Hello,

We sell character toys online and want a desktop companion robot with headphones. It is a small armless figure that walks on two legs, with a face screen, a camera, a microphone and a speaker. It talks, dances and shuffles about a desk for children of six and over. We expect to sell 50,000 a year.

Standing with its feet straight and its headphones on, it must stay within 125 mm wide, 85 mm deep and 150 mm high, and weigh no more than 300 g unpacked. It should steer left and right and gain at least 15 mm with each full step. The eyes need a lit picture at least 25 mm each way.

It is used indoors, on dry desks. We want 20 minutes of continuous walking from a charge. Our safety and carrier paperwork covers a 3.7 V battery, so please keep to that. It charges from an ordinary 5 V, 1 A USB-C supply, and the socket must accept plug bodies up to 12.35 by 6.5 mm.

Most of our returns are parcels that were dropped and toys that fell off the desk. It has to walk after a 0.75 m fall onto a wooden floor, and the screen and lens shouldn't arrive scratched. We refurbish what comes back, so a bench worker with one small screwdriver should be able to change the battery in ten minutes. A child must not reach the battery without a tool. EN 71 and EN IEC 62115 apply.

We can pay 14 euros per robot, assembled and tested but without packaging. How it is made, and by whom, is up to you.

Regards,
Product manager

The designer's answer:

**What standing on one foot costs**

A two-legged walker has to put its whole weight over one sole, and that sets most of this design. I size at the brief's limit of 300 g, or 2.94 N. With the leg axes 24.5 mm either side of the middle, an upright body on one foot loads that ankle with 2.94 × 24.5 = 72 N·mm, or 0.072 N m. The other cases are a child holding a leg while it moves, which stalls a motor, and the 0.75 m fall, which brings 0.3 × 9.81 × 0.75 = 2.2 J onto whatever lands first.

**How few axes will walk and steer**

A single motor with cranks would be cheapest, but it repeats one gait and can't steer. Six axes, with a knee in each leg, would walk more naturally. But a knee's servo lies across the leg, and its 27 mm would make a leg that can otherwise be 17.6 mm wide about 30 mm wide. Two more servos also weigh on the 14 euro aim. So each leg gets two axes: yaw at the hip and roll at the ankle. One foot pushes its outer edge down, the body leans over the other sole, the free foot levels, and both hips swing 20°. From one side to the other the body gains 2 × 24.5 × sin 20° = 16.8 mm.

All four axes use the same plastic-geared 9 g servo, rated 0.08 N m running and 0.176 N m at stall. The 14 euro aim decides this: it is a commodity part, and one type covers every axis. The ankle needs 0.072 N m. Its range is 25° one way and 70° the other, 95° of the servo's 120°, so the foot goes on with the servo 22.5° off centre.

**Keeping falls out of the servo**

I could hang each leg straight on the hip servo's spline. Its 4.3 mm root has a section modulus of about 8 mm³, and every knock would go through it into the gears. Instead the base carries a hollow spigot, 10 mm outside and 7.6 mm inside, with about 65 mm³. The two halves of the leg close round it and bear on two lands. An acetal horn on the spline ends in a bar that floats between rails in the leg, so it turns the leg but takes no side load.

The lands are 3.45 mm apart between centres, so 72 N·mm puts 21 N on each. With a friction coefficient of 0.3 at 5 mm radius that drags 63 N·mm, and the thrust face adds about 5. The hip therefore needs 0.068 N m against 0.08 rated, which is enough only up to a coefficient of about 0.35. Dry ABS on ABS can drag more, so it has to be measured, and the lands lined with acetal if it does. A lug on the leg stops each hip at ±28°, and the controller stops at ±25°.

At the ankle the servo lies inside the leg with its shaft forward. The foot hangs on a bought horn in front and on a 5 mm pin behind, so the servo's shaft isn't a cantilever. A landing on the foot's edge still reaches the plastic gears: at stall torque through all 95°, they would absorb 0.176 × 1.66 = 0.29 J of the 2.2 J. Between horn and foot there must be a sprung coupling, preloaded to hold firm in walking, that yields before the teeth break. The spring and its room in the foot's upright have still to be worked out, its torque has to be tested, and its play will cost balance. Each foot is 41 by 69 mm. With both heels turned in to the 28° stops, the rounded corner reaches 23.6 mm from its hip axis, which leaves 0.9 mm to the middle plane. At the controller's 25° it leaves 2.2 mm, so level feet clear each other.

**A body that opens for the refurbishing bench**

A top-and-bottom body could trap the headband only with its seam at ear height, across the screen. I split it front and back through the ear axis instead. The seam then traps the headband's two hexagonal necks, and four screws in deep wells at the back close everything.

Servo pockets moulded into the shells would save a piece. I prefer a black inner frame screwed to the base, because that chassis can be wired and tested before the shells go on, and a scratched return gets new shells. Toes on the frame reach over the shells' floors, so those floors carry a pull on the legs.

The screen window sits 3.1 mm behind the face, and the lens cover 0.6 mm behind its ring, so a flat surface touches neither.

**Materials and moulds**

At 50,000 a year, moulded ABS is the natural choice for shells, frame, legs, feet and headphones. Walls are mostly 1.6 to 1.8 mm with 0.5 to 1° of draft. I shape pieces so that most moulds simply open and shut. The headband, ear caps, feet, ankle brackets and frame need slides.

The leg and its cover are symmetrical, with a lead slot on each side, so one pair of moulds serves left and right. The sole pad also fits either foot. The feet and ankle brackets are handed and need their own moulds. The hip horn is acetal because it slides against ABS. The caps over the ankle screws are TPE and the microphone's boot is silicone. Window, lens cover, gaskets and sole pads are cut from sheet, which needs only cheap dies.

**Power from one cell**

Four stalled servos take 4 × 0.65 A × 5 V = 13 W, or 14.4 W ahead of the step-up converter. Radio, logic and speaker bring the peak to 17.9 W, which is 5.8 A from a cell sagging to 3.1 V. An 800 mAh, 20C pouch can give 16 A; its protection trips at 8 A and the fuse is 6 A. A 1 A USB supply can't carry the servos, so the robot rests while it charges at 0.26 A. The logic has its own converter, so that a sagging cell doesn't reset it. A held leg also leaves 0.65 × 5 = 3.25 W heating one small servo, and its 0.75 A fuse won't trip. So the main board feeds each servo through a switch that senses its current. At the rated 0.08 N m a servo takes about 0.65 × 0.08 / 0.176 = 0.3 A; one that takes over 0.4 A for 1 s is cut off for 10 s. A stalled servo then heats with 3.25 × 1 / 11 = 0.3 W on average, but one held just short of 0.4 A still heats with 0.4 × 5 = 2 W. Whether these limits are low enough has to be found by measuring, in both cases, how hot the leg gets from its ankle servo, and the body and cell from a hip servo.

The cell stands across the front, and a wall behind it shields it from the power board. That board lies low at the back between the hip servos, and the main board lies flat above them. Bought parts also include a 1.54 inch display, a 2 megapixel camera, a 28 mm speaker and a microphone capsule.

Each ankle lead runs up beside its servo, through the slot in the leg's top and a window in the base, with slack above for the hip's swing. The display's and camera's flat tails keep to the middle plane, so they bend only across their thickness.

**Putting it together, and getting the cell out**

Frame goes to base, then hip servos and horns, legs, feet, cell and the two boards. The finished face goes into the front shell and the front shell onto the chassis. Both tails are plugged from above, the headband slides into its notches from behind, the cell is plugged last, and the rear shell closes it all. The ear caps snap on for good, because the shells open without touching them.

To change a cell, undo the four rear screws, unplug the speaker and cell, slide the headband out backward and free the tails. Two more screws release the front shell, and the cell pulls off its tape. No board moves.

**Check against the brief**

- Size: met standing straight, 112.6 by 73.8 by 132 mm over ear caps, camera ring, power slider and headband. Level feet turned to their 25° limits reach 130 mm wide.
- Mass: estimated at 252 g, before leads and the boards' small parts, against 300 g; to be confirmed on the scales.
- Step of 15 mm: 16.8 mm by geometry; slip and steering to be tested.
- Picture of 25 mm: met, 27.7 mm square.
- Walking for 20 minutes: 0.8 Ah / 1.4 A gives 34 minutes, but the firmware stops at 3.6 V, before the cell is empty; to be tested.
- Battery of 3.7 V: met, with a single 3.7 V lithium polymer cell.
- USB-C: met for the plug; the relief is 13.2 by 7.4 mm. The supply has no margin: 0.26 A for the charger and 3.5 W / 4.7 V = 0.74 A for radio, logic and speaker take the whole 1 A, so the firmware must also keep the speaker down while USB is in.
- Dry indoor use: met; nothing is sealed against water.
- Fall: not met while the ankle's gears take the blow; to be tested after that change, also on the side of a toe, which twists the hip's gears until the leg meets its stop.
- Parcel damage, EN 71 and EN IEC 62115: to be tested with the stall cut-off in place, including a hard pull on a leg, which ends at the small screw in the servo's output.
- Battery behind a tool: met as designed, by the four rear screws; the fall test has to show that the shells stay shut.
- Cell change in ten minutes: six screws, one screwdriver; to be timed.
- Cost of 14 euros: not costed; bought parts, mouldings, assembly and testing have to be priced before moulds are ordered. The single servo type, the shared leg moulds and the die-cut pieces serve it.

The tightest point is balance. The hip bearing's 0.2 mm of play over 4.9 mm allows 2.3° of tilt, and servo play takes more, so a commanded lean of 24° becomes about 20°. With the centre of mass estimated at 61 mm high, and all the play counted at the ankle, it then lies 24.5 cos 20° − 43.5 sin 20° = 8.1 mm inboard of the ankle. The sole pad reaches 8.9 mm. That is under a millimetre of margin, which one degree of play in the ankle's sprung coupling would use up. So the foot and its pad must reach about 2 mm further inward, with the hips' limits and stops cut by 5° to keep the feet apart, and it is the first thing to try on a prototype.

Two more points stay open. A tilted foot can hit its neighbour, so the controller has to limit how far the hips differ while an ankle pushes: 27° at a push of 25°, nil at 70°. These limits are for the present feet and have to be worked out again once the feet reach further inward. The step-up converters also still have to prove themselves at the 17.9 W peak.

**Before a child holds it or drops it**

The stall cut-off's limits have to prove themselves in the heat measurements, and the model that follows doesn't have the sprung ankles. Both hold up its release.

design.py (build123d, millimetres) builds the pieces and their assembly, and ends with product, the parts list, where each made piece names the folder of its shop programs. Its other words: bodies: what moves as one, the first standing still; joins: how the copies of a body hold; joints: a tree, each at 0 in the pose drawn; holds_by: the pair that keeps a setting, or hand, or load; stops: copies that meet at the end of a range; cables: drawn only; order: each copy with the way it comes from, and how far; show: about six seconds of the product at work; yearly: how many are made in a year; spec: the ratings, loads, sizes and flows of such a product; drives: what moves each axis; balances: it walks, flies, swims or balances. Part 1 of 2:

FILE: design.py
"""Desktop companion robot with headphones: a four-servo biped, with hip yaw and ankle roll in each leg."""

import functools
import math

from build123d import *

# The face looks toward -y; the robot's left is +x. Each ear, leg and foot is built about its own axis.

# Moulding practice
WALL = 1.8
THIN = 1.6  # brackets, floors under screw heads
RIB = 1.2
DRAFT = 1.0
FINE_DRAFT = 0.5
BOSS_D, PILOT_D, CLEAR_D = 4.6, 1.65, 2.2  # for 2 mm tapping screws
FOAM, FOAM_FITTED, TAPE = 1.5, 1.0, 1.0

# Axes
HIP_X = 24.5
ANKLE_Z = 17.5
HIP_RANGE, HIP_STOP = 25, 28  # the controller's limit, and the moulded stop
ANKLE_LEAN, ANKLE_PUSH = 25, 70  # each way from level: the foot's outer edge up, and down
ANKLE_SET = (ANKLE_PUSH - ANKLE_LEAN) / 2  # a level foot stands this far from its servo's centre, toward the lean
PUSH, LEAN, STRIDE = 68, 24, 20  # the gait: pushing ankle, standing ankle, hips

# Servo, SG90 pattern; sizes from the face of its gear tower
SERVO_L, SERVO_W, SERVO_H, TOWER_H = 22.2, 11.8, 27.0, 4.3
LUG_FRONT, LUG_T, LUG_SPAN, LUG_PITCH = 8.6, 2.5, 32.0, 28.0
SERVO_MID = (SERVO_L - SERVO_W) / 2
LUG_HOLES = (SERVO_MID - LUG_PITCH / 2, SERVO_MID + LUG_PITCH / 2)
SPLINE_D, SPLINE_ROOT, SPLINE_TEETH, SPLINE_H = 4.8, 4.3, 20, 4.0
JOURNAL_D, JOURNAL_H = 5.6, 4.0
LEAD_AT = 23.0
HORN_HUB, HORN_TIP, HORN_ARM, HORN_T, HORN_GAP = 7.0, 4.0, 6.3, 1.5, 1.0
HORN_FACE = SPLINE_H + HORN_T
HIP_TOWER_Z = 49.3
ANKLE_TOWER_Y = -16.0

# Body shells
BODY_W, BODY_TOP, BODY_KEEL, FLOOR_Z = 85.0, 119.2, 48.0, 50.8
BODY_D = 72.0
CROWN, TOP_R, BOTTOM_R, EDGE_R = 1.4, 19.0, 19.5, 8.0
FRONT_Y, BACK_Y = -BODY_D / 2, BODY_D / 2
HATCH_W, HATCH_D = 62.6, 56.0  # the opening that the base closes
LIP_H, LIP_T, LIP_FROM = 1.5, 0.8, 58.0
SHELL_SCREWS = [(s * x, z) for x, z in ((34.6, 68.0), (29.5, 108.6)) for s in (1, -1)]
SHELL_TIES = (0, 180, 55, 125)  # the way from each of them to its wall
SHELL_JOINT_Y, SHELL_BOSS_D, SHELL_PILOT_D, WELL_D = -16.0, 5.2, 1.9, 5.5
SHELL_CLEAR_D, SHELL_STEP = 2.7, 8.0

# Face
PLATE_W, PLATE_H, PLATE_R, SEAM, BROW_R = 65.2, 49.8, 7.0, 0.4, 0.8
TAB_W, TAB_TOP, TAB_R = 16.0, 115.0, 6.0
PLATE_Y = FRONT_Y + 0.2
LEDGE_Y = PLATE_Y + WALL
SCREEN_Z, SCREEN_W, SCREEN_H, SCREEN_R = 81.9, 31.2, 30.3, 1.7
RECESS_Z, RECESS_W, RECESS_H, RECESS_R, RECESS_DEPTH = 79.9, 39.6, 38.2, 3.5, 2.4
CAMERA_Z, LENS_D, BEZEL_D, BEZEL_H = 108.1, 9.0, 11.8, 1.0
PANE_W, PANE_H, PANE_T, PANE_Z = 35.4, 38.0, 1.0, 81.0
PANE_Y = PLATE_Y + RECESS_DEPTH + 0.7
DISPLAY_W, DISPLAY_H, DISPLAY_T, DISPLAY_Z, ACTIVE = 31.5, 33.7, 2.3, 80.5, 27.7  # 1.54 inch panel
DISPLAY_Y = PANE_Y + PANE_T + FOAM_FITTED
BRACKET_Y = DISPLAY_Y + DISPLAY_T
COVER_T, COVER_Y = 0.5, PLATE_Y - BEZEL_H + 0.6
CAMERA_W, BARREL_D = 10.0, 8.8
BARREL_H, CAMERA_H = (y - COVER_Y - COVER_T for y in (LEDGE_Y, BRACKET_Y - FOAM_FITTED))
TAIL_SLOT_W, TAIL_SLOT_Z = 13.0, 99.8
BRACKET_SCREWS = [(s * 21.2, z) for z in (68.0, 94.0) for s in (1, -1)]
PLATE_SCREWS = [(s * 29.0, z) for z in (62.5, 100.5) for s in (1, -1)]
PLATE_BOSS_H = 4.5
PORTHOLE_W, PORTHOLE_H = 48.6, 43.6  # the opening behind the face plate

# Headphones; x is measured from the middle of the body
EAR_Z, RING_D, RING_X0, RING_X1, RING_BORE = 85.0, 35.0, 42.7, 49.0, 30.1
CUP_D, CUP_X0, CUP_X1, CUP_TAPER, CUP_WELL_D, CUP_FLOOR_X = 29.6, 45.0, 54.0, 7.0, 17.0, 46.8
CAP_D, CAP_X0, CAP_X1 = 20.0, 53.4, 56.3
HOOK_AT, HOOK_T, HOOK_W, BARB = 7.9, 1.0, 5.0, 0.45
CUP_KEY_W, CUP_KEY_X = 2.0, 47.2
NECK_AF, NECK_BORE, FLANGE_D = 13.0, 9.8, 19.0
FLANGE_X = BODY_W / 2 - WALL - 0.2
BAND_OUTER = [(0, 132.0), (26.5, 128.4), (41.0, 118.2), (48.9, 98.0)]
BAND_INNER = [(0, 128.1), (27.0, 124.7), (39.4, 115.5), (45.4, 98.0)]
BAND_W, BAND_DRAFT = 12.0, 3.0

# Hip bearing, stop and lead window, about the hip axis
SPIGOT_D, SPIGOT_H, SPIGOT_PLAY, HUB_BORE = 10.0, 5.6, 0.2, 7.6
THRUST_D, THRUST_H = 14.4, 0.3
STOP_W, STOP_R0, STOP_R1, STOP_H, STOP_ENTRY = 3.0, 9.5, 11.8, 1.8, 3.6
DRIVE_W, DRIVE_R, DRIVE_T, DRIVE_TOP, DRIVE_PLAY, DRIVE_FLOAT = 5.0, 7.8, 2.0, 41.7, 0.25, 0.4
LEAD_X, LEAD_Y, LEAD_SLOT_W, LEAD_SLOT_L = 6.6, -1.4, 1.0, 2.8
WINDOW_X0, WINDOW_X1, WINDOW_Y0, WINDOW_Y1 = 3.6, 10.4, -6.4, 4.4

# Base and inner frame
BASE_W, BASE_R, BASE_Z, BASE_TOP, BASE_T = 66.0, 9.0, 47.5, 50.7, 1.7
DECK_W, DECK_D, DECK_T, SKIRT_H = 64.8, 60.0, 1.8, 1.7
DECK_Z = HIP_TOWER_Z + LUG_FRONT
TOE_W, TOE_Z = 56.0, FLOOR_Z + WALL + 0.4  # 0.15 over the shells' floor, which rises toward each end
BASE_SCREWS = [(s * 28.3, y) for y in (-16.5, 24.5) for s in (1, -1)]
LUG_SCREWS = [(s * HIP_X, y) for s in (1, -1) for y in LUG_HOLES]
FRAME_SCREWS = [(s * 29.0, 81.0) for s in (1, -1)]
STAY_Y, STAY_W, STAY_T, STAY_HOLE = -24.0, 10.0, 2.4, 2.6
STAY_LEAN = (FRAME_SCREWS[0][1] - 2 - DECK_Z) * math.tan(math.radians(FINE_DRAFT))
GUSSET_L = BASE_SCREWS[0][1] - BOSS_D / 2 - STAY_Y  # it ends short of the base screw's head
POST_D, POST_BORE = 6.4, 3.6
CELL_W, CELL_L, CELL_T = 25.0, 42.0, 9.0  # it stands on its long edge, across the front
BAY_Y, BAY_T, BAY_H = -12.6, 1.5, 17.6  # the wall that it is taped to
MIC_D, MIC_H, MIC_Y, BOOT_T, MIC_WINDOW_Y = 6.0, 2.7, -21.0, 0.8, -2.2

# Boards, their sockets and what the rear shell opens for
BOARD_T = 1.2
MAIN_Z, MAIN_W, MAIN_Y0, MAIN_Y1, NOTCH_W, NOTCH_Y = 88.0, 58.0, -23.5, 29.5, 35.0, 26.0
MAIN_SCREWS = [(0, -9.3), (21.8, 26.0), (-21.8, 26.0)]
COMB_X, COMB_Y, COMB_W = 12.0, -9.0, 3.4  # the slots in which the small leads pass the main board
FEED_X, FEED_W = -21.5, 13.0  # the notch for the power lead
POWER_Z, POWER_W, POWER_Y0, POWER_Y1, TONGUE_X, TONGUE_Y = 62.5, 36.0, 2.0, 32.4, 3.6, 33.9
POWER_SCREWS = [(s * 15.0, 23.5) for s in (1, -1)]
MAIN_TOP, POWER_TOP = MAIN_Z + BOARD_T, POWER_Z + BOARD_T
SMALL = dict(pitch=1.25, ends=3.0, depth=3.2, height=4.2, mated=5.7)  # Molex PicoBlade
LARGE = dict(pitch=2.5, ends=4.9, depth=5.75, height=7.0, mated=9.8)  # JST XH
FLAT = dict(pitch=0.5, ends=3.6, back=1.2, mouth=4.4, height=2.0, level=0.8, thick=0.3, grip=3.4, stiff=5.0)  # Hirose FH12
POWER_PINS, CELL_PINS, DISPLAY_WAYS, CAMERA_WAYS = 8, 5, 12, 24
PLUG_Y = -15.6
SERVO_SOCKETS = {"left hip": (24.3, PLUG_Y), "right hip": (-24.3, PLUG_Y), "left ankle": (17.4, PLUG_Y), "right ankle": (-17.4, PLUG_Y)}
MIC_SOCKET, SPEAKER_SOCKET, FEED_SOCKET = (-10.0, PLUG_Y), (-9.0, 13.6), (-15.2, 12.5)
LINK_SOCKET, CELL_SOCKET = (-8.5, 14.5), (11.5, 10.5)
DISPLAY_SOCKET, CAMERA_SOCKET = (0, 10.0), (0, 22.0)  # in line with their tails, and behind the front shell's rim
USB_X, USB_W, USB_H, USB_L = -10.5, 8.94, 3.26, 6.8  # USB Type-C receptacle
USB_Y, USB_Z = BACK_Y - 1.0, POWER_TOP + USB_H / 2
LAMP_X, LAMP_D = 1.6, 1.4
SWITCH_X, SWITCH_Y, SWITCH_W, SWITCH_D, SWITCH_H, THROW, TOGGLE, TOGGLE_L = 10.5, 29.1, 8.6, 4.4, 4.6, 2.0, 2.0, 4.0
SWITCH_Z = POWER_TOP + SWITCH_H / 2
KNOB_W, KNOB_H = 5.0, 4.4
SPEAKER_Z, SPEAKER_D, SPEAKER_T, MAGNET_D = 96.5, 28.0, 4.6, 14.0
SPEAKER_Y = BACK_Y - WALL - FOAM_FITTED
CLAMP_Y, CLAMP_X = SPEAKER_Y - SPEAKER_T, 19.5
SLOTS, SLOT_PITCH, SLOT_W = (11, 17, 19, 17, 11), 3.4, 1.5

# Legs
LEG_W, LEG_TOP, LEG_BOTTOM, LEG_R, LEG_WALL, LEG_EDGE = 17.6, 47.1, 4.8, 4.3, 1.6, 1.2
LEG_Y0, LEG_Y1 = -17.8, 14.8
LOWER_LUG, UPPER_LUG = ((0, ANKLE_Z + h) for h in LUG_HOLES)
LUG_Y, LEG_HEAD_Y = ANKLE_TOWER_Y + LUG_FRONT, 12.6
LAND_Z, LAND_T = DRIVE_TOP + DRIVE_FLOAT, 1.5  # the lower land of the hip's bearing
TAB_Z, SEAT_Z = 13.6, 30.0  # the ribs beside the ankle servo
PIVOT_D, PIVOT_PLAY = 5.0, 0.4

# Feet; x runs outward from the ankle axis
FOOT_IN, FOOT_W, FOOT_T, FOOT_R, FOOT_EDGE, FOOT_DRAFT, FOOT_WALL = 10.5, 41.0, 7.0, 6.0, 1.9, 2.0, 1.8
FOOT_Y0, FOOT_Y1 = -34.0, 35.0
PAD_T, PAD_PROUD, PAD_INSET = 1.0, 0.4, 1.4
UPRIGHT_TOP, UPRIGHT_R, UPRIGHT_Y0, UPRIGHT_Y1, FLARE_R = 26.5, 9.0, -27.4, -18.1, 3.4
TROUGH_R, HOLLOW_Z, HOLLOW_Y = 14.3, 9.0, -24.8
HORN_SEAT_Y, WEB = ANKLE_TOWER_Y - HORN_FACE, 1.2
DISC_D, DISC_T, DISC_Y = 4.6, 2.3, -24.5
DISC_BARB, DISC_BARB_AT = 0.2, 1.0
HEEL_OUTLINE = [(-10.1, FOOT_T - 0.2), (13.2, FOOT_T - 0.2), (9.0, 29.3), (-10.1, 29.3)]
HEEL_Y, HEEL_T, HEEL_R = LEG_Y1 + 0.8, 9.4, 6.0
TROUGH_Y1 = LEG_Y1 + SPLINE_H - HORN_GAP + 0.6  # long enough to draw the foot off its spline
HEEL_SCREWS = [(x, HEEL_Y + HEEL_T - 2.7) for x in (-5.6, 8.8)]
KEY_X, KEY_W, KEY_H, HEEL_PILOT = 1.3, 2.0, 0.8, 4.9

CUT = Mode.SUBTRACT
WAYS = {"+X": (1, 0, 0), "-X": (-1, 0, 0), "+Y": (0, 1, 0), "-Y": (0, -1, 0), "+Z": (0, 0, 1), "-Z": (0, 0, -1)}


# Sketches


def on(way, level, sketch):
    """The sketch at that level, facing that way. Across X it reads (y, z), across Y (x, z), across Z (x, y)."""
    plane = {"X": Plane.YZ.offset(level), "Y": Plane.XZ.offset(-level), "Z": Plane.XY.offset(level)}[way[1]]
    faces = [plane * face for face in sketch.faces()]
    return [face if face.normal_at().dot(Vector(WAYS[way])) > 0 else -face for face in faces]


def extrude_drafted(faces, depth, angle, mode=Mode.ADD):
    """Extrudes the faces the way they look; the sides lean in by the angle."""
    solids = []
    for face in faces:
        way = face.normal_at()
        solid = Solid.extrude(face, way * depth)
        sides = [side for side in solid.faces() if abs(side.normal_at().dot(way)) < 0.01]
        solids.append(solid.draft(sides, Plane(face.center(), z_dir=way), angle))
    add(solids, mode=mode)


def discs(d, *spots):
    with BuildSketch() as sketch:
        with Locations(*spots or [(0, 0)]):
            Circle(d / 2)
    return sketch.sketch


def rings(outer, inner, *spots):
    return discs(outer, *spots) - discs(inner, *spots)


def rects(w, h, *spots, r=0, turn=0):
    with BuildSketch() as sketch:
        with Locations(*spots or [(0, 0)]):
            RectangleRounded(w, h, r, rotation=turn) if r else Rectangle(w, h, rotation=turn)
    return sketch.sketch


def span(u0, u1, v0, v1, r=0):
    return rects(abs(u1 - u0), abs(v1 - v0), ((u0 + u1) / 2, (v0 + v1) / 2), r=r)


def polygon(*corners):
    with BuildSketch() as sketch:
        with BuildLine():
            Polyline(*corners, close=True)
        make_face()
    return sketch.sketch


def hexagon(af, spot):
    with BuildSketch() as sketch:
        with Locations(spot):
            RegularPolygon(af / 2, 6, major_radius=False, rotation=90)
    return sketch.sketch


def both(u, v):
    return (u, v), (-u, v)


def body_outline(inset=0):
    half, top, keel = BODY_W / 2, BODY_TOP, BODY_KEEL
    with BuildSketch() as sketch:
        with BuildLine():
            Polyline((-half, top - CROWN), (-half, keel), (half, keel), (half, top - CROWN))
            ThreePointArc((half, top - CROWN), (0, top), (-half, top - CROWN))
        make_face()
        fillet(sketch.vertices().group_by(Axis.Y)[-1], TOP_R)
        fillet(sketch.vertices().group_by(Axis.Y)[0], BOTTOM_R)
        if inset:
            offset(amount=-inset)
    return sketch.sketch


def tab_outline(grow=0):
    return span(-TAB_W / 2 - grow, TAB_W / 2 + grow, SCREEN_Z + 10, TAB_TOP + grow, r=TAB_R + grow)


def face_outline(grow=0):
    with BuildSketch() as sketch:
        add(rects(PLATE_W + 2 * grow, PLATE_H + 2 * grow, (0, SCREEN_Z), r=PLATE_R + grow))
        add(tab_outline(grow))
        nooks = [v for v in sketch.vertices() if abs(v.Y - SCREEN_Z - PLATE_H / 2 - grow) < 0.01 and abs(v.X) < TAB_W]
        fillet(nooks, max(1.6 - grow, 0.6))
    return sketch.sketch


def face_profile():
    """The front of the shell seen from the side."""
    with BuildSketch() as sketch:
        add(span(PLATE_Y, 0, BASE_Z, BODY_TOP - 0.7))
        fillet(sketch.vertices().group_by(Axis.Y)[-1].sort_by(Axis.X)[0], EDGE_R - 0.2)
    return sketch.sketch


def hatch_outline(side):
    """Half of the opening in the floor; it widens toward the seam."""
    half, end = HATCH_W / 2, side * HATCH_D / 2
    with BuildSketch() as sketch:
        add(polygon((-half - 0.3, -side * 2), (half + 0.3, -side * 2), (half, end), (-half, end)))
        fillet([v for v in sketch.vertices() if abs(v.Y - end) < 0.01], 3)
    return sketch.sketch


def horn_outline(grow=0):
    """Hub and two tapering arms, along the second axis of the sketch."""
    hub, tip = HORN_HUB / 2 + grow, HORN_TIP / 2 + grow
    sin = (hub - tip) / HORN_ARM
    cos = math.sqrt(1 - sin**2)
    with BuildSketch() as sketch:
        with BuildLine():
            for s in (1, -1):
                ThreePointArc((s * hub * cos, -hub * sin), (s * hub, 0), (s * hub * cos, hub * sin))
                ThreePointArc((-tip * cos, s * (HORN_ARM + tip * sin)), (0, s * (HORN_ARM + tip)), (tip * cos, s * (HORN_ARM + tip * sin)))
                for t in (1, -1):
                    Line((s * hub * cos, t * hub * sin), (s * tip * cos, t * (HORN_ARM + tip * sin)))
        make_face()
    return sketch.sketch


def spline_outline(grow=0):
    radii = (SPLINE_D / 2 + grow, SPLINE_ROOT / 2 + grow)
    turns = [k * math.pi / SPLINE_TEETH for k in range(2 * SPLINE_TEETH)]
    return polygon(*[(radii[k % 2] * math.cos(a), radii[k % 2] * math.sin(a)) for k, a in enumerate(turns)])


def leg_outline(inset=0):
    with BuildSketch() as sketch:
        add(span(-LEG_W / 2 + inset, LEG_W / 2 - inset, LEG_BOTTOM + inset, LEG_TOP - inset))
        fillet(sketch.vertices().group_by(Axis.Y)[0], LEG_R - inset)
        fillet(sketch.vertices().group_by(Axis.Y)[-1], max(1.8 - inset, 0.5))
    return sketch.sketch


def lead_slots():
    """Slots beside the hip's bore for the ankle's lead, which takes the inner one. They open at the seam."""
    outer, inner, end = LEAD_X + LEAD_SLOT_W / 2, LEAD_X - LEAD_SLOT_W / 2, LEAD_Y - LEAD_SLOT_L / 2
    slot = [(inner, end), (outer - 0.05, end), (outer, 0), (outer - 0.05, 0.6), (inner, 0.6), (inner - 0.05, 0)]
    return polygon(*slot) + polygon(*[(-x, y) for x, y in reversed(slot)])


def lead_window(s, grow=0):
    """The ankle lead's way up, inboard of the hip at s * HIP_X. At the hip's stops the lead is still 1 clear of its ends."""
    return span(s * (HIP_X - WINDOW_X0), s * (HIP_X - WINDOW_X1 - grow), WINDOW_Y0 - grow, WINDOW_Y1 + grow, r=1 + grow)


def stop_outline(grow=0):
    """The arc in which the leg's lug runs, and in front of it the way by which the lug comes in."""
    with BuildSketch() as sketch:
        add(rings(2 * (STOP_R1 + 0.4 + grow), 2 * (STOP_R0 - 0.3 - grow)))
        for s in (1, -1):
            add(Rot(0, 0, s * HIP_STOP) * span(s * (STOP_W / 2 + grow), s * 30, -30, 30), mode=CUT)
        add(span(-30, 30, 0, 30), mode=CUT)
        add(span(-STOP_W / 2 - 0.3 - grow, STOP_W / 2 + 0.3 + grow, -STOP_R1, -STOP_R1 - STOP_ENTRY - 0.3 - grow))
    return sketch.sketch


def foot_outline(inset=0):
    return span(-FOOT_IN + inset, FOOT_W - FOOT_IN - inset, FOOT_Y0 + inset, FOOT_Y1 - inset, r=FOOT_R - inset)


def upright_outline(inset):
    """The front upright seen from behind, above the floor of its hollow."""
    half, top = FOOT_IN - 0.6 - inset, UPRIGHT_TOP - inset
    with BuildSketch() as sketch:
        add(span(-half, half, HOLLOW_Z + inset - FOOT_WALL, top))
        fillet(sketch.vertices().group_by(Axis.Y)[-1], UPRIGHT_R - inset)
    return sketch.sketch


def heel_outline(inset=0):
    with BuildSketch() as sketch:
        add(polygon(*HEEL_OUTLINE))
        fillet(sketch.vertices().group_by(Axis.Y)[-1], HEEL_R)
        if inset:
            offset(amount=-inset)
    return sketch.sketch


def band_outline():
    with BuildSketch() as sketch:
        with BuildLine():
            for top, crown, shoulder, root in (BAND_OUTER, BAND_INNER):
                arc = ThreePointArc((-crown[0], crown[1]), top, crown)
                for s, way in ((1, arc % 1), (-1, -(arc % 0))):
                    bend = TangentArc((s * crown[0], crown[1]), (s * shoulder[0], shoulder[1]), tangent=way)
                    TangentArc(bend @ 1, (s * root[0], root[1]), tangent=bend % 1)
            for a, b in zip(both(*BAND_OUTER[-1]), both(*BAND_INNER[-1])):
                Line(a, b)
        make_face()
    return sketch.sketch


def main_outline():
    with BuildSketch() as sketch:
        add(span(-MAIN_W / 2, MAIN_W / 2, MAIN_Y0, MAIN_Y1))
        add(span(-NOTCH_W / 2, NOTCH_W / 2, NOTCH_Y, MAIN_Y1), mode=CUT)  # room for the speaker
        for s in (1, -1):
            add(span(s * COMB_X, s * MAIN_W, COMB_Y - COMB_W / 2, COMB_Y + COMB_W / 2), mode=CUT)
        add(span(-MAIN_W, FEED_X, FEED_SOCKET[1] - FEED_W / 2, FEED_SOCKET[1] + FEED_W / 2), mode=CUT)
        fillet(sketch.vertices(), 1.2)
    return sketch.sketch


def power_outline():
    with BuildSketch() as sketch:
        add(span(-POWER_W / 2, POWER_W / 2, POWER_Y0, POWER_Y1))
        add(span(-POWER_W / 2, TONGUE_X, POWER_Y0, TONGUE_Y))  # carries the USB socket and the lamps up to the wall
        fillet(sketch.vertices(), 0.6)
    return sketch.sketch


# Body


@functools.cache
def skin(side, inset=0):
    """The front (-1) or rear (+1) half of the body as a solid, cut flat underneath."""
    lean = math.radians(FINE_DRAFT)
    with BuildPart() as half:
        extrude_drafted(on("+Y" if side > 0 else "-Y", 0, body_outline(inset)), BODY_D / 2 - inset, DRAFT)
        fillet(half.faces().sort_by(Axis.Y)[-1 if side > 0 else 0].edges(), EDGE_R - inset)
        split(bisect_by=Plane((0, 0, FLOOR_Z + inset), z_dir=(0, -side * math.sin(lean), math.cos(lean))))
    return half.part


def ties(side, reach):
    """Ribs from the four closing screws to the wall; they end at y = reach."""
    with BuildPart() as ribs:
        for (x, z), turn in zip(SHELL_SCREWS, SHELL_TIES):
            middle = (x + 4.5 * math.cos(math.radians(turn)), z + 4.5 * math.sin(math.radians(turn)))
            extrude_drafted(on("-Y" if side > 0 else "+Y", side * BODY_D / 2, rects(7, 1.5, middle, turn=turn)), BODY_D / 2 - abs(reach), FINE_DRAFT)
        add(skin(side, WALL / 2), mode=Mode.INTERSECT)
    return ribs.part


def make_front_shell():
    inside, cup_y = LEDGE_Y + WALL, LEDGE_Y + PLATE_BOSS_H
    with BuildPart() as shell:
        add(skin(-1))
        # the rebate for the face plate, its edge rounded all along
        rebate = extrude(on("-Y", LEDGE_Y, face_outline(SEAM)), 4, mode=Mode.PRIVATE)
        add(rebate, mode=CUT)
        fillet([e for e in shell.edges() if all((e @ t).Y < LEDGE_Y - 0.01 and rebate.shell().distance_to(e @ t) < 0.01 for t in (0, 0.5, 1))], BROW_R)
        add(skin(-1, WALL), mode=CUT)
        # the rebate's ledge, the opening behind it, and the bosses of the closing screws
        extrude(on("+Y", LEDGE_Y - 0.7, rects(PLATE_W + 2 * (SEAM + WALL), PLATE_H + 2 * (SEAM + WALL), (0, SCREEN_Z), r=PLATE_R + SEAM + WALL)), WALL + 0.7)
        extrude_drafted(on("+Y", FRONT_Y + 1.6, discs(SHELL_BOSS_D, *SHELL_SCREWS)), SHELL_JOINT_Y - FRONT_Y - 1.6, FINE_DRAFT)
        add(ties(-1, SHELL_JOINT_Y - 2))
        extrude_drafted(on("-Y", SHELL_JOINT_Y - SHELL_STEP, discs(SHELL_PILOT_D, *SHELL_SCREWS)), SHELL_JOINT_Y - SHELL_STEP - FRONT_Y - WALL - 0.3, FINE_DRAFT, mode=CUT)
        extrude_drafted(on("-Y", SHELL_JOINT_Y, discs(SHELL_CLEAR_D, *SHELL_SCREWS)), SHELL_STEP, FINE_DRAFT, mode=CUT)
        add(rebate, mode=CUT)
        porthole = rects(PORTHOLE_W, PORTHOLE_H, (0, PANE_Z), r=2) + tab_outline(SEAM)
        extrude(on("+Y", LEDGE_Y, porthole), 2 * WALL, mode=CUT)
        # cups for the face plate's bosses
        extrude_drafted(on("+Y", inside, discs(BOSS_D + 3, *PLATE_SCREWS)), cup_y + THIN - inside, DRAFT)
        extrude_drafted(on("+Y", LEDGE_Y, discs(BOSS_D + 0.3, *PLATE_SCREWS)), PLATE_BOSS_H, DRAFT, mode=CUT)
        extrude(on("+Y", cup_y, discs(CLEAR_D, *PLATE_SCREWS)), THIN, mode=CUT)
        # bosses for the inner frame
        stay_y = STAY_Y + STAY_LEAN
        extrude_drafted(on("+Y", inside, discs(BOSS_D, *FRAME_SCREWS)), stay_y - inside, FINE_DRAFT)
        extrude_drafted(on("-Y", stay_y, discs(PILOT_D, *FRAME_SCREWS)), 8, FINE_DRAFT, mode=CUT)
        # locating lip, notches for the headband's necks, opening for the base
        lip = (body_outline(WALL - LIP_T) - body_outline(WALL)) & span(-50, 50, LIP_FROM, 130)
        lip -= rects(100, NECK_AF + 4, (0, EAR_Z))
        extrude(on("+Y", 0, lip), LIP_H)
        extrude(on("+X", -BODY_W, hexagon(NECK_AF + 0.2, (0, EAR_Z))), 2 * BODY_W, mode=CUT)
        extrude(on("+Z", BASE_Z, hatch_outline(-1)), LIP_FROM - BASE_Z - 3, mode=CUT)
    return shell.part


def make_rear_shell():
    inside, floor_y = BACK_Y - WALL, SHELL_JOINT_Y + THIN
    clamp_screws = both(CLAMP_X, SPEAKER_Z)
    with BuildPart() as shell:
        add(skin(1))
        add(skin(1, WALL), mode=CUT)
        extrude(on("+Y", 0, body_outline(WALL - LIP_T - 0.15) & span(-50, 50, LIP_FROM - 0.3, 130)), LIP_H + 0.2, mode=CUT)
        # screw wells
        extrude_drafted(on("-Y", inside, discs(WELL_D + 2 * RIB, *SHELL_SCREWS)), inside - SHELL_JOINT_Y, FINE_DRAFT)
        add(ties(1, 12))
        extrude_drafted(on("-Y", BACK_Y, discs(WELL_D, *SHELL_SCREWS)), BACK_Y - floor_y, FINE_DRAFT, mode=CUT)
        extrude(on("-Y", floor_y, discs(SHELL_CLEAR_D, *SHELL_SCREWS)), THIN, mode=CUT)
        # speaker seat, its clamp's bosses and the sound slots
        extrude(on("-Y", inside, rings(SPEAKER_D + 0.3 + 2 * RIB, SPEAKER_D + 0.3, (0, SPEAKER_Z))), 2.8)
        extrude_drafted(on("-Y", inside, discs(BOSS_D, *clamp_screws)), inside - CLAMP_Y, DRAFT)
        extrude_drafted(on("+Y", CLAMP_Y, discs(PILOT_D, *clamp_screws)), inside + 0.5 - CLAMP_Y, FINE_DRAFT, mode=CUT)
        with BuildSketch(Plane.XZ.offset(-BACK_Y)):
            for k, length in enumerate(SLOTS):
                with Locations((0, SPEAKER_Z + (k - len(SLOTS) // 2) * SLOT_PITCH)):
                    SlotOverall(length, SLOT_W)
        extrude(amount=WALL, mode=CUT)
        # USB Type-C opening, with relief for a square-cornered plug body of 12.35 x 6.5; holes of the charging lamps; slot of the power slider
        extrude(on("-Y", BACK_Y, rects(13.2, 7.4, (USB_X, USB_Z), r=1)), 0.8, mode=CUT)
        extrude(on("-Y", BACK_Y, discs(LAMP_D, *both(LAMP_X, POWER_TOP + LAMP_D / 2))), WALL, mode=CUT)
        extrude(on("-Y", BACK_Y, rects(USB_W + 0.8, USB_H + 0.8, (USB_X, USB_Z), r=1.5)), WALL, mode=CUT)
        extrude(on("-Y", BACK_Y, rects(KNOB_W + THROW + 1.2, KNOB_H + 0.9, (SWITCH_X, SWITCH_Z), r=1)), WALL, mode=CUT)
        extrude(on("+X", -BODY_W, hexagon(NECK_AF + 0.2, (0, EAR_Z))), 2 * BODY_W, mode=CUT)
        extrude(on("+Z", BASE_Z, hatch_outline(1)), LIP_FROM - BASE_Z - 3, mode=CUT)
    return shell.part


def make_face_plate():
    rim_y, camera = PLATE_Y + RECESS_DEPTH, (0, CAMERA_Z)
    window = rects(SCREEN_W, SCREEN_H, (0, SCREEN_Z), r=SCREEN_R)
    fence = rects(PANE_W + 0.4 + 2 * RIB, PANE_H + 0.4 + 2 * RIB, (0, PANE_Z), r=2)
    with BuildPart() as plate:
        extrude(on("-Y", LEDGE_Y, face_outline()), WALL)
        # the camera's tab bends back with the shell's rounded edge
        extrude(on("+Y", LEDGE_Y, tab_outline() - span(-TAB_W, TAB_W, 0, CAMERA_Z + CAMERA_W / 2 + 0.3)), 1)
        extrude(on("+X", -PLATE_W, face_profile()), 2 * PLATE_W, mode=Mode.INTERSECT)
        front = [face for face in plate.faces() if face.normal_at().Y < -0.5]
        fillet([e for face in front for e in face.edges() if sum(e in other.edges() for other in front) == 1], 0.3)
        # seat and fence of the window
        extrude_drafted(on("+Y", LEDGE_Y, fence), PANE_Y + PANE_T + FOAM_FITTED - LEDGE_Y, DRAFT)
        extrude(on("+Y", PANE_Y, rects(PANE_W + 0.4, PANE_H + 0.4, (0, PANE_Z), r=1)), 3, mode=CUT)
        # the recess slopes in to the screen
        loft([*on("+Y", PLATE_Y, rects(RECESS_W, RECESS_H, (0, RECESS_Z), r=RECESS_R)), *on("+Y", rim_y, window)], mode=CUT)
        extrude(on("+Y", rim_y, window), 2, mode=CUT)
        fillet(max(plate.faces().sort_by(Axis.Y)[0].inner_wires(), key=lambda w: w.length).edges(), 2.5)
        # camera ring, and cheeks for the camera
        extrude(on("-Y", LEDGE_Y, discs(BEZEL_D, camera)), WALL + BEZEL_H)
        fillet(plate.faces().sort_by(Axis.Y)[0].edges(), 0.5)
        extrude(on("-Y", LEDGE_Y, discs(LENS_D, camera)), WALL + BEZEL_H, mode=CUT)
        chamfer(plate.faces().sort_by(Axis.Y)[0].inner_wires()[0].edges(), 0.6)
        extrude_drafted(on("+Y", LEDGE_Y, rects(1.1, 5, *both(CAMERA_W / 2 + 0.85, CAMERA_Z))), 4.4, FINE_DRAFT)
        # bosses
        for spots, top in ((BRACKET_SCREWS, BRACKET_Y), (PLATE_SCREWS, LEDGE_Y + PLATE_BOSS_H)):
            extrude_drafted(on("+Y", LEDGE_Y, discs(BOSS_D, *spots)), top - LEDGE_Y, DRAFT)
            extrude_drafted(on("-Y", top, discs(PILOT_D, *spots)), top - LEDGE_Y + 0.6, FINE_DRAFT, mode=CUT)
    return plate.part


def make_screen_window():
    with BuildPart() as pane:
        extrude(rects(PANE_W, PANE_H, r=1.5), PANE_T)
    return pane.part


def make_lens_cover():
    with BuildPart() as cover:
        extrude(discs(LENS_D - 0.3), COVER_T)
    return cover.part


def make_display_gasket():
    with BuildPart() as gasket:
        extrude(rects(PANE_W, PANE_H, r=1.5), FOAM)
        extrude(rects(ACTIVE + 1, ACTIVE + 1, (0, SCREEN_Z - PANE_Z), r=0.6), FOAM, mode=CUT)
    return gasket.part


def make_camera_pad():
    with BuildPart() as pad:
        extrude(rects(CAMERA_W - 2, CAMERA_W - 2, r=1), FOAM)
    return pad.part


def make_display_bracket():
    back = BRACKET_Y + THIN
    with BuildPart() as bracket:
        with BuildSketch(Plane.XZ.offset(-back)) as outline:
            add(rects(PANE_W + 2, PANE_H + 2, (0, PANE_Z)))
            add(rects(2 * BRACKET_SCREWS[0][0] + 5.2, 6, *[(0, z) for _, z in BRACKET_SCREWS[::2]]))
            add(span(-TAB_W / 2, TAB_W / 2, PANE_Z, CAMERA_Z + CAMERA_W / 2 - 1))
            fillet(outline.vertices().group_by(Axis.Y)[-1], 4)
            fillet([v for v in outline.vertices() if v.Y < PANE_Z + PANE_H / 2 + 1.1], 1.5)
        extrude(amount=THIN)
        # fence round the display, open below for its tail
        fence = rects(DISPLAY_W + 0.3 + 2 * RIB, DISPLAY_H + 0.3 + 2 * RIB, (0, DISPLAY_Z), r=1) - rects(DISPLAY_W + 0.3, DISPLAY_H + 0.3, (0, DISPLAY_Z))
        tail = rects(14, 6, (0, DISPLAY_Z - DISPLAY_H / 2 - 1.5))
        extrude(on("-Y", BRACKET_Y, fence - tail), 1.6)
        extrude(on("-Y", back, tail), THIN, mode=CUT)
        # slot for the 12.5 wide end of the camera's tail, ribs that run past it up the tongue, screw holes
        extrude(on("-Y", back, rects(TAIL_SLOT_W, 1.6, (0, TAIL_SLOT_Z), r=0.6)), THIN, mode=CUT)
        extrude(on("+Y", back, rects(RIB, PANE_H + 2, *both(TAIL_SLOT_W / 2 + 0.1 + RIB / 2, PANE_Z + 5.5))), 1.6)
        extrude(on("-Y", back, discs(CLEAR_D, *BRACKET_SCREWS)), THIN, mode=CUT)
    return bracket.part


def make_speaker_clamp():
    with BuildPart() as clamp:
        extrude(rects(2 * CLAMP_X + 6, 6, r=2.5) + discs(MAGNET_D + 0.3 + 2 * RIB), THIN)
        extrude(on("-Z", 0, rings(MAGNET_D + 0.3 + 2 * RIB, MAGNET_D + 0.3)), 1.2)
        extrude(on("+Z", THIN, rects(2 * CLAMP_X - 7, RIB)), 1.4)
        extrude(discs(CLEAR_D, *both(CLAMP_X, 0)), THIN, mode=CUT)
    return clamp.part


def make_speaker_gasket():
    with BuildPart() as gasket:
        extrude(rings(SPEAKER_D, SPEAKER_D - 6.4), FOAM)
    return gasket.part


def make_switch_cap():
    with BuildPart() as cap:
        extrude(on("-Z", 0, rects(KNOB_W + 2 * THROW + 2, KNOB_H + 2.6, r=1)), 1)
        extrude_drafted(on("+Z", 0, rects(KNOB_W, KNOB_H, r=0.8)), WALL + 0.9, DRAFT)
        extrude(on("+Z", WALL + 0.9, rects(1, KNOB_H - 1.6, *both(1.2, 0))), 0.3)
        # socket for the toggle, with a crush rib on each side
        extrude(on("+Z", -1, rects(TOGGLE + 0.3, TOGGLE + 0.3) - discs(0.7, *both(TOGGLE / 2 + 0.25, 0))), 2.3, mode=CUT)
    return cap.part


# Headphones


def make_ear_ring():
    """One end of the headband: the ring, and the keyed neck and flange that the shells close round."""
    ear, far = (0, EAR_Z), RING_D / 2 + 1
    lean = far * math.tan(math.radians(DRAFT))
    with BuildPart() as ring:
        extrude(on("+X", RING_X0, discs(RING_D, ear)), RING_X1 - RING_X0)
        fillet(ring.faces().sort_by(Axis.X)[-1].edges(), 2)
        extrude(on("-X", FLANGE_X, discs(FLANGE_D, ear)), WALL)
        # draft of the flat faces, each way from the parting line
        for x, way in ((RING_X0, 1), (FLANGE_X, -1), (FLANGE_X - WALL, 1)):
            wedges = polygon((x, 0), (x + way * lean, far), (x - way * 0.1, far), (x - way * 0.1, -far), (x + way * lean, -far))
            extrude(on("+Z", EAR_Z - far, wedges), 2 * far, mode=CUT)
        extrude(on("+X", FLANGE_X - 0.5, hexagon(NECK_AF, ear)), RING_X0 - FLANGE_X + 1)
    return ring.part


def make_headband():
    ear = (0, EAR_Z)
    with BuildPart() as band:
        extrude_drafted(on("+Y", 0, band_outline()), BAND_W / 2, BAND_DRAFT)
        fillet([e for e in band.faces().sort_by(Axis.Y)[-1].edges() if e.length > 5], 0.9)
        mirror(about=Plane.XZ)
        add(make_ear_ring())
        mirror(make_ear_ring(), about=Plane.YZ)
        # each ring is hollow toward its cup, with a boss for the cup's screw
        for s, inward, outward in ((1, "-X", "+X"), (-1, "+X", "-X")):
            floor, root = RING_X0 + WALL, FLANGE_X - 0.2
            extrude_drafted(on(inward, s * RING_X1, discs(RING_BORE, ear)), RING_X1 - floor, DRAFT, mode=CUT)
            extrude_drafted(on(inward, s * floor, discs(NECK_BORE, ear)), floor - root, DRAFT, mode=CUT)
            extrude_drafted(on(outward, s * root, discs(BOSS_D, ear)), CUP_FLOOR_X - root, DRAFT)
            extrude_drafted(on(inward, s * CUP_FLOOR_X, discs(PILOT_D, ear)), CUP_FLOOR_X - root, FINE_DRAFT, mode=CUT)
            # two keys keep the cup from turning
            keys = rects(4, CUP_KEY_W, *both(RING_BORE / 2 - 1.2, EAR_Z))
            extrude_drafted(on(outward, s * floor, keys), CUP_KEY_X - floor, DRAFT)
    return band.part


def make_ear_cup():
    floor = CUP_FLOOR_X + THIN
    with BuildPart() as cup:
        extrude_drafted(on("+Z", CUP_X0, discs(CUP_D)), RING_X1 - CUP_X0, DRAFT)
        extrude_drafted([cup.faces().sort_by(Axis.Z)[-1]], CUP_X1 - RING_X1, CUP_TAPER)
        fillet(cup.faces().sort_by(Axis.Z)[-1].edges(), 2.2)
        # hollow behind, well for the screw, seat and hook windows for the cap
        extrude_drafted(on("+Z", CUP_X0, discs(CUP_D - 2 * THIN - 0.2)), CUP_X1 - WALL - CUP_X0, CUP_TAPER / 2, mode=CUT)
        extrude_drafted(on("-Z", CUP_X1 - WALL, discs(CUP_WELL_D + 2 * THIN)), CUP_X1 - WALL - CUP_FLOOR_X, DRAFT)
        extrude_drafted(on("-Z", CUP_X1, discs(CUP_WELL_D)), CUP_X1 - floor, DRAFT, mode=CUT)
        extrude(on("-Z", CUP_X1, discs(CAP_D + 0.3)), CUP_X1 - CAP_X0, mode=CUT)
        # notches in the rim for the ring's keys
        extrude(on("+Z", CUP_X0, rects(4, CUP_KEY_W + 0.15, *both(CUP_D / 2 - 1, 0))), CUP_KEY_X + 0.3 - CUP_X0, mode=CUT)
        windows = rects(2.2, HOOK_W + 0.6, *both(HOOK_AT - 1, 0))
        extrude(on("-Z", floor, windows + discs(CLEAR_D)), THIN, mode=CUT)
    return cup.part


def make_ear_cap():
    half, catch, roof = CAP_D / 2, CUP_FLOOR_X - 0.2, CAP_X1 - WALL
    with BuildPart() as cap:
        with BuildSketch(Plane.XZ):
            with BuildLine():
                dome = TangentArc((0, CAP_X1), (half - 2.6, CAP_X1 - 0.6), tangent=(1, 0))
                rim = TangentArc(dome @ 1, (half, CUP_X1 + 0.2), tangent=dome % 1)
                Polyline(rim @ 1, (half, CAP_X0), (HOOK_AT - 0.3, CAP_X0), (HOOK_AT - 2, roof), (0, roof), (0, CAP_X1))
            make_face()
        revolve(axis=Axis.Z)
        # two snap arms with square catches: the cap stays on for good, as the shells open without it
        back, tip = HOOK_AT - HOOK_T, catch - 1.6
        for s in (1, -1):
            hook = [(back - 0.1, roof), (back, tip), (HOOK_AT, tip), (HOOK_AT + BARB, catch - 0.4), (HOOK_AT + BARB, catch), (HOOK_AT, catch), (HOOK_AT, roof)]
            extrude(on("+Y", -HOOK_W / 2, polygon(*[(s * x, z) for x, z in hook])), HOOK_W)
    return cap.part


# Chassis


def make_base():
    floor, deck = BASE_Z + BASE_T, DECK_Z - DECK_T
    hips, mic = both(HIP_X, 0), (0, MIC_Y)
    with BuildPart() as base:
        extrude_drafted(on("-Z", BASE_TOP, rects(BASE_W, BASE_W, r=BASE_R)), BASE_TOP - BASE_Z, 5)
        fillet(base.faces().sort_by(Axis.Z)[0].edges(), 0.8)
        extrude(on("+Z", floor, rects(BASE_W - 3.6, BASE_W - 3.6, r=BASE_R - 1.8)), 2, mode=CUT)
        # hip journals, each with its thrust face and relief for the servo's gear tower
        extrude(on("-Z", BASE_Z, discs(THRUST_D, *hips)), THRUST_H)
        extrude_drafted(on("-Z", BASE_Z, discs(SPIGOT_D, *hips)), SPIGOT_H, FINE_DRAFT)
        chamfer(base.edges().group_by(Axis.Z)[0], 0.3)
        extrude_drafted(on("-Z", floor, discs(HUB_BORE, *hips)), BASE_T + SPIGOT_H, FINE_DRAFT, mode=CUT)
        extrude(on("-Z", floor, discs(SERVO_W + 0.6, *hips) + discs(6.4, *both(HIP_X, 6))), 0.4, mode=CUT)
        # before each hip a roofed arc whose ends stop the leg, and beside it the window for the ankle's lead
        for s in (1, -1):
            extrude(on("+Z", floor, Pos(s * HIP_X, 0) * stop_outline(RIB) & rects(BASE_W - 2, BASE_W)), RIB)
            extrude(on("+Z", BASE_Z, Pos(s * HIP_X, 0) * stop_outline()), BASE_T, mode=CUT)
            extrude(on("-Z", floor, lead_window(s) - discs(SPIGOT_D + 1.8, *hips)), BASE_T + THRUST_H, mode=CUT)
        # tongues into the shells' opening, ribs, posts for the frame
        tongue_y = HATCH_D / 2 - 0.2 - RIB / 2
        extrude(on("+Z", floor, rects(44, RIB, (0, tongue_y), (0, -tongue_y))), 2.9)
        extrude(on("+Z", floor, rects(RIB, 2 * tongue_y, *both(10, 0))), 1.5)
        extrude_drafted(on("+Z", floor, discs(BOSS_D, *BASE_SCREWS)), deck - floor, FINE_DRAFT)
        extrude_drafted(on("-Z", deck, discs(PILOT_D, *BASE_SCREWS)), deck - floor, FINE_DRAFT, mode=CUT)
        # microphone seat and sound hole
        extrude(on("+Z", floor, rings(MIC_D + 2 * BOOT_T + 2 * RIB, MIC_D + 2 * BOOT_T, mic)), 2.9)
        extrude(on("-Z", floor, discs(2.4, mic)), BASE_T, mode=CUT)
    return base.part


def make_microphone_boot():
    with BuildPart() as boot:
        extrude(discs(MIC_D + 2 * BOOT_T + 0.2), MIC_H + BOOT_T)
        chamfer(boot.edges().sort_by(Axis.Z)[0], 0.3)
        extrude(on("+Z", BOOT_T, discs(MIC_D - 0.3)), MIC_H, mode=CUT)
        extrude(discs(3.6), BOOT_T, mode=CUT)
    return boot.part


def make_inner_frame():
    under, half, end = DECK_Z - DECK_T, DECK_W / 2, DECK_D / 2
    deck = rects(DECK_W, DECK_D, r=0.8)
    pockets = both(HIP_X, SERVO_MID)
    with BuildPart() as frame:
        extrude(on("+Z", under, deck), DECK_T)
        skirt = deck - rects(DECK_W - 2 * THIN, DECK_D - 2 * THIN)
        extrude(on("-Z", under, skirt + rings(BOSS_D + 2.3, BOSS_D + 0.2, *BASE_SCREWS)), SKIRT_H)
        extrude(on("+Z", under, discs(CLEAR_D, *BASE_SCREWS)), DECK_T, mode=CUT)
        # a toe along each end: the floor of each shell slides in between it and the base's rim, and carries a pull on the legs
        toes = rects(TOE_W, THIN, (0, end - THIN / 2), (0, THIN / 2 - end))
        extrude_drafted(on("-Z", under - SKIRT_H, toes), under - SKIRT_H - TOE_Z, 8)
        # hip servo pockets, 22.8 x 12.3, with their lug bosses
        extrude_drafted(on("+Z", DECK_Z, rects(SERVO_W + 0.7 + 2 * RIB, SERVO_L - 2, *pockets)), 4, FINE_DRAFT)
        extrude_drafted(on("-Z", DECK_Z + 4, rects(SERVO_W + 0.6, SERVO_L + 0.7, *pockets)), DECK_T + 4, FINE_DRAFT, mode=CUT)
        extrude_drafted(on("-Z", under, discs(BOSS_D, *LUG_SCREWS)), 4.4, DRAFT)
        extrude_drafted(on("-Z", DECK_Z, discs(PILOT_D, *LUG_SCREWS)), DECK_T + 4.4, FINE_DRAFT, mode=CUT)
        # over each window of the base a straight duct, which guides the ankle lead's plug up beside the servo; a window for the microphone's
        for s in (1, -1):
            inboard = span(0, s * (HIP_X - SERVO_W / 2 - 0.5), -end, end)
            duct = (lead_window(s, RIB + 0.1) - lead_window(s)) & inboard
            extrude_drafted(on("-Z", under, duct), under - BASE_TOP, FINE_DRAFT)
            extrude_drafted(on("-Z", DECK_Z + 4, lead_window(s)), DECK_T + 4, FINE_DRAFT, mode=CUT)
        extrude(on("+Z", under, rects(10, 5, (0, MIC_WINDOW_Y), r=1)), DECK_T, mode=CUT)
        # stays to the front shell, each with a gusset; their tops carry the front of the main board
        stays = both(half - 0.8 - STAY_W / 2, STAY_Y + STAY_T / 2)
        extrude_drafted(on("+Z", DECK_Z, rects(STAY_W, STAY_T, *stays)), MAIN_Z - DECK_Z, FINE_DRAFT)
        for s in (1, -1):
            foot, head = (span(s * (half - 1.1 - t), s * (half - 2.3 + t), STAY_Y + 1, STAY_Y + y) for t, y in ((0, GUSSET_L), (0.15, 2.4)))
            loft([*on("+Z", DECK_Z, foot), *on("+Z", DECK_Z + 16, head)])
        extrude(on("+Y", STAY_Y, discs(STAY_HOLE, *FRAME_SCREWS)), STAY_T, mode=CUT)
        # cell bay: open to the front, so that the cell comes out without a board being moved; its wall shields it from the power board
        inside, front = CELL_L / 2 + 0.9, STAY_Y + STAY_T / 2
        bay = span(-inside - BAY_T, inside + BAY_T, front, BAY_Y + BAY_T) - span(-inside, inside, front, BAY_Y)
        extrude_drafted(on("+Z", DECK_Z, bay), BAY_H, FINE_DRAFT)
        # posts for the boards, cored from below, and a rib under the power board's front edge
        extrude_drafted(on("+Z", DECK_Z, rects(26, 1.3, (0, POWER_Y0 + 1))), POWER_Z - DECK_Z, FINE_DRAFT)
        extrude_drafted(on("+Z", DECK_Z, discs(BOSS_D + 0.2, *POWER_SCREWS)), POWER_Z - DECK_Z, FINE_DRAFT)
        extrude_drafted(on("-Z", POWER_Z, discs(PILOT_D, *POWER_SCREWS)), POWER_Z - under, FINE_DRAFT, mode=CUT)
        extrude_drafted(on("+Z", DECK_Z, discs(POST_D, *MAIN_SCREWS)), MAIN_Z - DECK_Z, DRAFT)
        extrude_drafted(on("+Z", under, discs(POST_BORE, *MAIN_SCREWS)), MAIN_Z - 7 - under, DRAFT, mode=CUT)
        extrude_drafted(on("-Z", MAIN_Z, discs(PILOT_D, *MAIN_SCREWS)), 7, FINE_DRAFT, mode=CUT)
    return frame.part


def make_cell_tape():
    with BuildPart() as tape:
        extrude(rects(CELL_L - 10, BAY_H - 5, r=2), TAPE)
    return tape.part


def make_main_board():
    with BuildPart() as board:
        extrude(main_outline(), BOARD_T)
        extrude(discs(CLEAR_D, *MAIN_SCREWS), BOARD_T, mode=CUT)
    return board.part


def make_power_board():
    with BuildPart() as board:
        extrude(power_outline(), BOARD_T)
        extrude(discs(CLEAR_D, *POWER_SCREWS), BOARD_T, mode=CUT)
    return board.part


# Legs and feet


def make_hip_horn():
    """From the servo's spline down through the base's journal. Its bar floats in the leg: it turns it and keeps it on, but takes no side load."""
    top = HIP_TOWER_Z - DRIVE_TOP
    with BuildPart() as horn:
        extrude_drafted(on("-Z", top, discs(HORN_HUB)), top - HORN_GAP, FINE_DRAFT)
        chamfer(horn.edges().sort_by(Axis.Z)[0], 0.3)
        extrude(on("+Z", top, rects(2 * DRIVE_R, DRIVE_W, r=1) + discs(HORN_HUB)), DRIVE_T)
        extrude(on("+Z", HORN_GAP, spline_outline(0.01)), SPLINE_H - HORN_GAP, mode=CUT)
        extrude(on("+Z", SPLINE_H, discs(CLEAR_D)), HORN_T, mode=CUT)
        extrude_drafted(on("-Z", top + DRIVE_T, discs(4.3)), top + DRIVE_T - HORN_FACE, FINE_DRAFT, mode=CUT)
    return horn.part


def leg_half(end):
    """A shell from the seam, which passes through the hip axis, to y = end. Its top closes round the hip's journal and horn."""
    side, way, depth = (1, "+Y", end) if end > 0 else (-1, "-Y", -end)
    reach, rail_y = depth - LEG_WALL, HORN_HUB / 2 - 0.3
    with BuildPart() as half:
        extrude_drafted(on(way, 0, leg_outline()), depth, FINE_DRAFT)
        fillet(half.faces().sort_by(Axis.Y)[-1 if side > 0 else 0].edges(), LEG_EDGE)
        # a shelf under the top wall is the bearing's second land
        hollow = leg_outline(LEG_WALL) - span(-LEG_W, LEG_W, LAND_Z, LAND_Z + LAND_T)
        extrude_drafted(on(way, 0, hollow), reach, FINE_DRAFT, mode=CUT)
        # two rails under it take the horn's bar between them
        rails = rects(RIB - 0.2, DRIVE_T + 1, *both((DRIVE_W + DRIVE_PLAY + RIB - 0.2) / 2 + 0.04, DRIVE_TOP - DRIVE_T / 2 + 0.5))
        extrude_drafted(on(way, side * rail_y, rails), reach + 0.2 - rail_y, -FINE_DRAFT)
        # the bore, and the slots of the ankle's lead
        extrude_drafted(on("-Z", BASE_Z, discs(SPIGOT_D + SPIGOT_PLAY)), BASE_Z - DRIVE_TOP, FINE_DRAFT, mode=CUT)
        extrude(on("-Z", BASE_Z, lead_slots()), BASE_Z - LAND_Z + 0.1, mode=CUT)
    return half.part

def make_leg():
    inside, axis, beside = LEG_Y0 + LEG_WALL, (0, ANKLE_Z), SERVO_W / 2 + 0.95
    with BuildPart() as leg:
        add(leg_half(LEG_Y0))
        # bosses under the servo's lugs, hole for the horn's hub
        extrude_drafted(on("+Y", inside, discs(BOSS_D + 0.2, LOWER_LUG, UPPER_LUG)), LUG_Y - inside, FINE_DRAFT)
        extrude_drafted(on("-Y", LUG_Y, discs(PILOT_D, LOWER_LUG, UPPER_LUG)), LUG_Y - inside, FINE_DRAFT, mode=CUT)
        extrude(on("+Y", LEG_Y0, discs(HUB_BORE, axis)), LEG_WALL, mode=CUT)
        # ribs beside its case: the lower ones end in tabs for the cover, the upper ones are the floor of the lead's channel
        extrude_drafted(on("+Y", inside, rects(1.5, 2.6, *both(beside, TAB_Z))), -inside, FINE_DRAFT)
        extrude(on("+Y", 0, rects(0.8, 2.2, *both(beside - 0.2, TAB_Z))), 2.4)
        extrude_drafted(on("+Y", inside, rects(1.5, 2.6, *both(beside, SEAT_Z))), LEAD_Y - LEAD_SLOT_L / 2 - inside, FINE_DRAFT)
        # the hip's stop lug; behind it the top falls toward the bore, for draft
        lug = span(-STOP_W / 2, STOP_W / 2, LEG_TOP - 0.5, LEG_TOP + STOP_H)
        extrude(on("-Y", -STOP_R0, lug), STOP_R1 - STOP_R0)
        ramp = polygon((-STOP_R0, LEG_TOP - 0.1), (0, LEG_TOP - 0.3), (0, BASE_Z), (-STOP_R0, BASE_Z))
        extrude(on("+X", -STOP_W / 2, ramp), STOP_W, mode=CUT)
    return leg.part


def make_leg_cover():
    inside, axis, lug_back = LEG_Y1 - LEG_WALL, (0, ANKLE_Z), LUG_Y + LUG_T
    with BuildPart() as cover:
        add(leg_half(LEG_Y1))
        # the screw's seat, and a sleeve that guides it to the servo's upper lug and bears there; nothing touches the case.
        # The cover's lower end lies between the leg's tabs and the ankle bracket.
        extrude(on("-Y", inside, discs(6.4, UPPER_LUG)), 1.8)
        extrude_drafted(on("-Y", inside, discs(BOSS_D + 0.2, UPPER_LUG)), inside - lug_back, FINE_DRAFT)
        extrude(on("+Y", LEG_HEAD_Y, discs(4.3, UPPER_LUG)), 3, mode=CUT)
        extrude_drafted(on("-Y", LEG_HEAD_Y, discs(CLEAR_D + 0.3, UPPER_LUG)), LEG_HEAD_Y - lug_back, FINE_DRAFT, mode=CUT)
        # the ankle's rear pivot
        extrude(on("+Y", LEG_Y1, discs(PIVOT_D + 3, axis)), 0.5)
        extrude_drafted(on("+Y", LEG_Y1, discs(PIVOT_D, axis)), HEEL_Y + HEEL_T - 0.2 - LEG_Y1, FINE_DRAFT)
        chamfer(cover.faces().sort_by(Axis.Y)[-1].edges(), 0.4)
        extrude_drafted(on("+Y", inside, discs(2.2, axis)), HEEL_T + 0.5, FINE_DRAFT, mode=CUT)
    return cover.part


def foot_blank(keep):
    """Plate and front upright, sharp-edged, on one side of the ankle axis."""
    with BuildPart() as blank:
        extrude_drafted(on("+Z", PAD_PROUD, span(-FOOT_IN, FOOT_IN, UPRIGHT_Y0, UPRIGHT_Y1)), UPRIGHT_TOP - PAD_PROUD, FOOT_DRAFT)
        fillet(blank.edges().filter_by(Axis.Y).group_by(Axis.Z)[-1], UPRIGHT_R)
        split(bisect_by=Plane.XY.offset(FOOT_T))
        extrude_drafted(on("+Z", PAD_PROUD, foot_outline()), FOOT_T - PAD_PROUD, FOOT_DRAFT)
        split(bisect_by=Plane.YZ, keep=keep)
    return blank.part


def foot_skin():
    """On the inner side one rounded edge runs from the plate up the upright; on the outer side the root's blend wraps round it."""

    def near(part, x, y, z):
        return part.edges().sort_by(lambda edge: edge.distance_to((x, y, z)))[0]

    with BuildPart() as inner:
        add(foot_blank(Keep.BOTTOM))
        fillet(near(inner, -5, UPRIGHT_Y0, FOOT_T), FLARE_R)
        fillet([near(inner, -2, FOOT_Y0, FOOT_T), near(inner, -FOOT_IN, UPRIGHT_Y0, ANKLE_Z - 3), near(inner, -FOOT_IN, 0, FOOT_T)], FOOT_EDGE)
    with BuildPart() as outer:
        add(foot_blank(Keep.TOP))
        fillet([near(outer, FOOT_IN, FOOT_Y0, FOOT_T), near(outer, FOOT_IN, UPRIGHT_Y0, ANKLE_Z - 3)], FOOT_EDGE)
        fillet(near(outer, 5, UPRIGHT_Y0, FOOT_T), FLARE_R)
        add(inner.part)
    return outer.part


def trough():
    """The room in which the lower end of the leg swings."""
    with BuildPart() as room:
        extrude(on("+Y", UPRIGHT_Y0, discs(2 * TROUGH_R, (0, ANKLE_Z))), TROUGH_Y1 - UPRIGHT_Y0)
        extrude_drafted(on("-Z", FOOT_T + 1, span(-TROUGH_R, TROUGH_R, UPRIGHT_Y1 - 0.15, TROUGH_Y1 - 0.1)), FOOT_T, DRAFT, mode=Mode.INTERSECT)
    return room.part


def foot_cells():
    """The foot is cored from below, between ribs that carry the sole pad."""
    seat, roof = PAD_T, FOOT_T - FOOT_WALL
    ends = (UPRIGHT_Y1 - RIB / 2, TROUGH_Y1 + RIB / 2)
    with BuildSketch() as cells:
        add(foot_outline(PAD_INSET + 1.1))
        add(rects(2 * FOOT_W, THIN, *[(0, y) for y in ends]), mode=CUT)
        add(rects(THIN, 100, (12.4, 0), (20.4, 0)), mode=CUT)
        add(span(0, FOOT_W, sum(ends) / 2 - THIN / 2, sum(ends) / 2 + THIN / 2), mode=CUT)
        add(span(-5, 5, *ends), mode=CUT)
    with BuildPart() as room:
        extrude_drafted(on("+Z", seat, cells.sketch), roof - seat, DRAFT)
        extrude(on("+Y", ends[0], discs(2 * (TROUGH_R + FOOT_WALL), (0, ANKLE_Z))), ends[1] - ends[0], mode=CUT)
        extrude(on("+Z", roof, span(-7.4, 8.4, UPRIGHT_Y0 + 1.9, UPRIGHT_Y1 - 2, r=1)), HOLLOW_Z - FOOT_T)
    return room.part


@functools.cache
def make_left_foot():
    axis, arm = (0, ANKLE_Z), (0, ANKLE_Z - HORN_ARM)
    rear = UPRIGHT_Y1
    with BuildPart() as foot:
        add(foot_skin())
        # trough, cored underside, recess for the pad, key and holes for the bracket
        add(trough(), mode=CUT)
        add(foot_cells(), mode=CUT)
        extrude(on("-Z", PAD_T, foot_outline(PAD_INSET)), PAD_T, mode=CUT)
        extrude(on("+Z", FOOT_T, rects(KEY_W, 4.6, (KEY_X, HEEL_SCREWS[0][1]))), KEY_H)
        extrude(on("-Z", FOOT_T, discs(CLEAR_D, *HEEL_SCREWS)), FOOT_WALL, mode=CUT)
        # the horn's pocket, whose slot shows at the top, and the hollows beside it
        horn = Pos(axis) * horn_outline(0.15) + span(-HORN_TIP / 2 - 0.1, HORN_TIP / 2 + 0.1, ANKLE_Z, UPRIGHT_TOP + 1)
        extrude(on("+Y", HORN_SEAT_Y, horn), rear - HORN_SEAT_Y, mode=CUT)
        hollows = upright_outline(FOOT_WALL) - Pos(axis) * horn_outline(1.35)
        extrude_drafted(on("-Y", rear, hollows), rear - HOLLOW_Y, FINE_DRAFT, mode=CUT)
        extrude(on("-Y", HORN_SEAT_Y, discs(2.6, (0, ANKLE_Z + HORN_ARM - 0.8))), 3, mode=CUT)
        # centre screw and the seat of its cap; pilot of the screw through the horn's arm
        extrude(on("-Y", HORN_SEAT_Y, discs(CLEAR_D, axis)), WEB, mode=CUT)
        extrude_drafted(on("+Y", UPRIGHT_Y0, discs(PILOT_D, arm)), HORN_SEAT_Y - UPRIGHT_Y0, FINE_DRAFT, mode=CUT)
        extrude(on("-Y", HORN_SEAT_Y - WEB, discs(4.2, axis)), 5, mode=CUT)
        extrude(on("-Y", DISC_Y, discs(DISC_D, axis)), 3, mode=CUT)
        extrude(on("-Y", DISC_Y - DISC_T + 0.6, discs(DISC_D + 0.6, axis)), 2, mode=CUT)
    return foot.part


def make_right_foot():
    with BuildPart() as foot:
        mirror(make_left_foot(), about=Plane.YZ)
    return foot.part
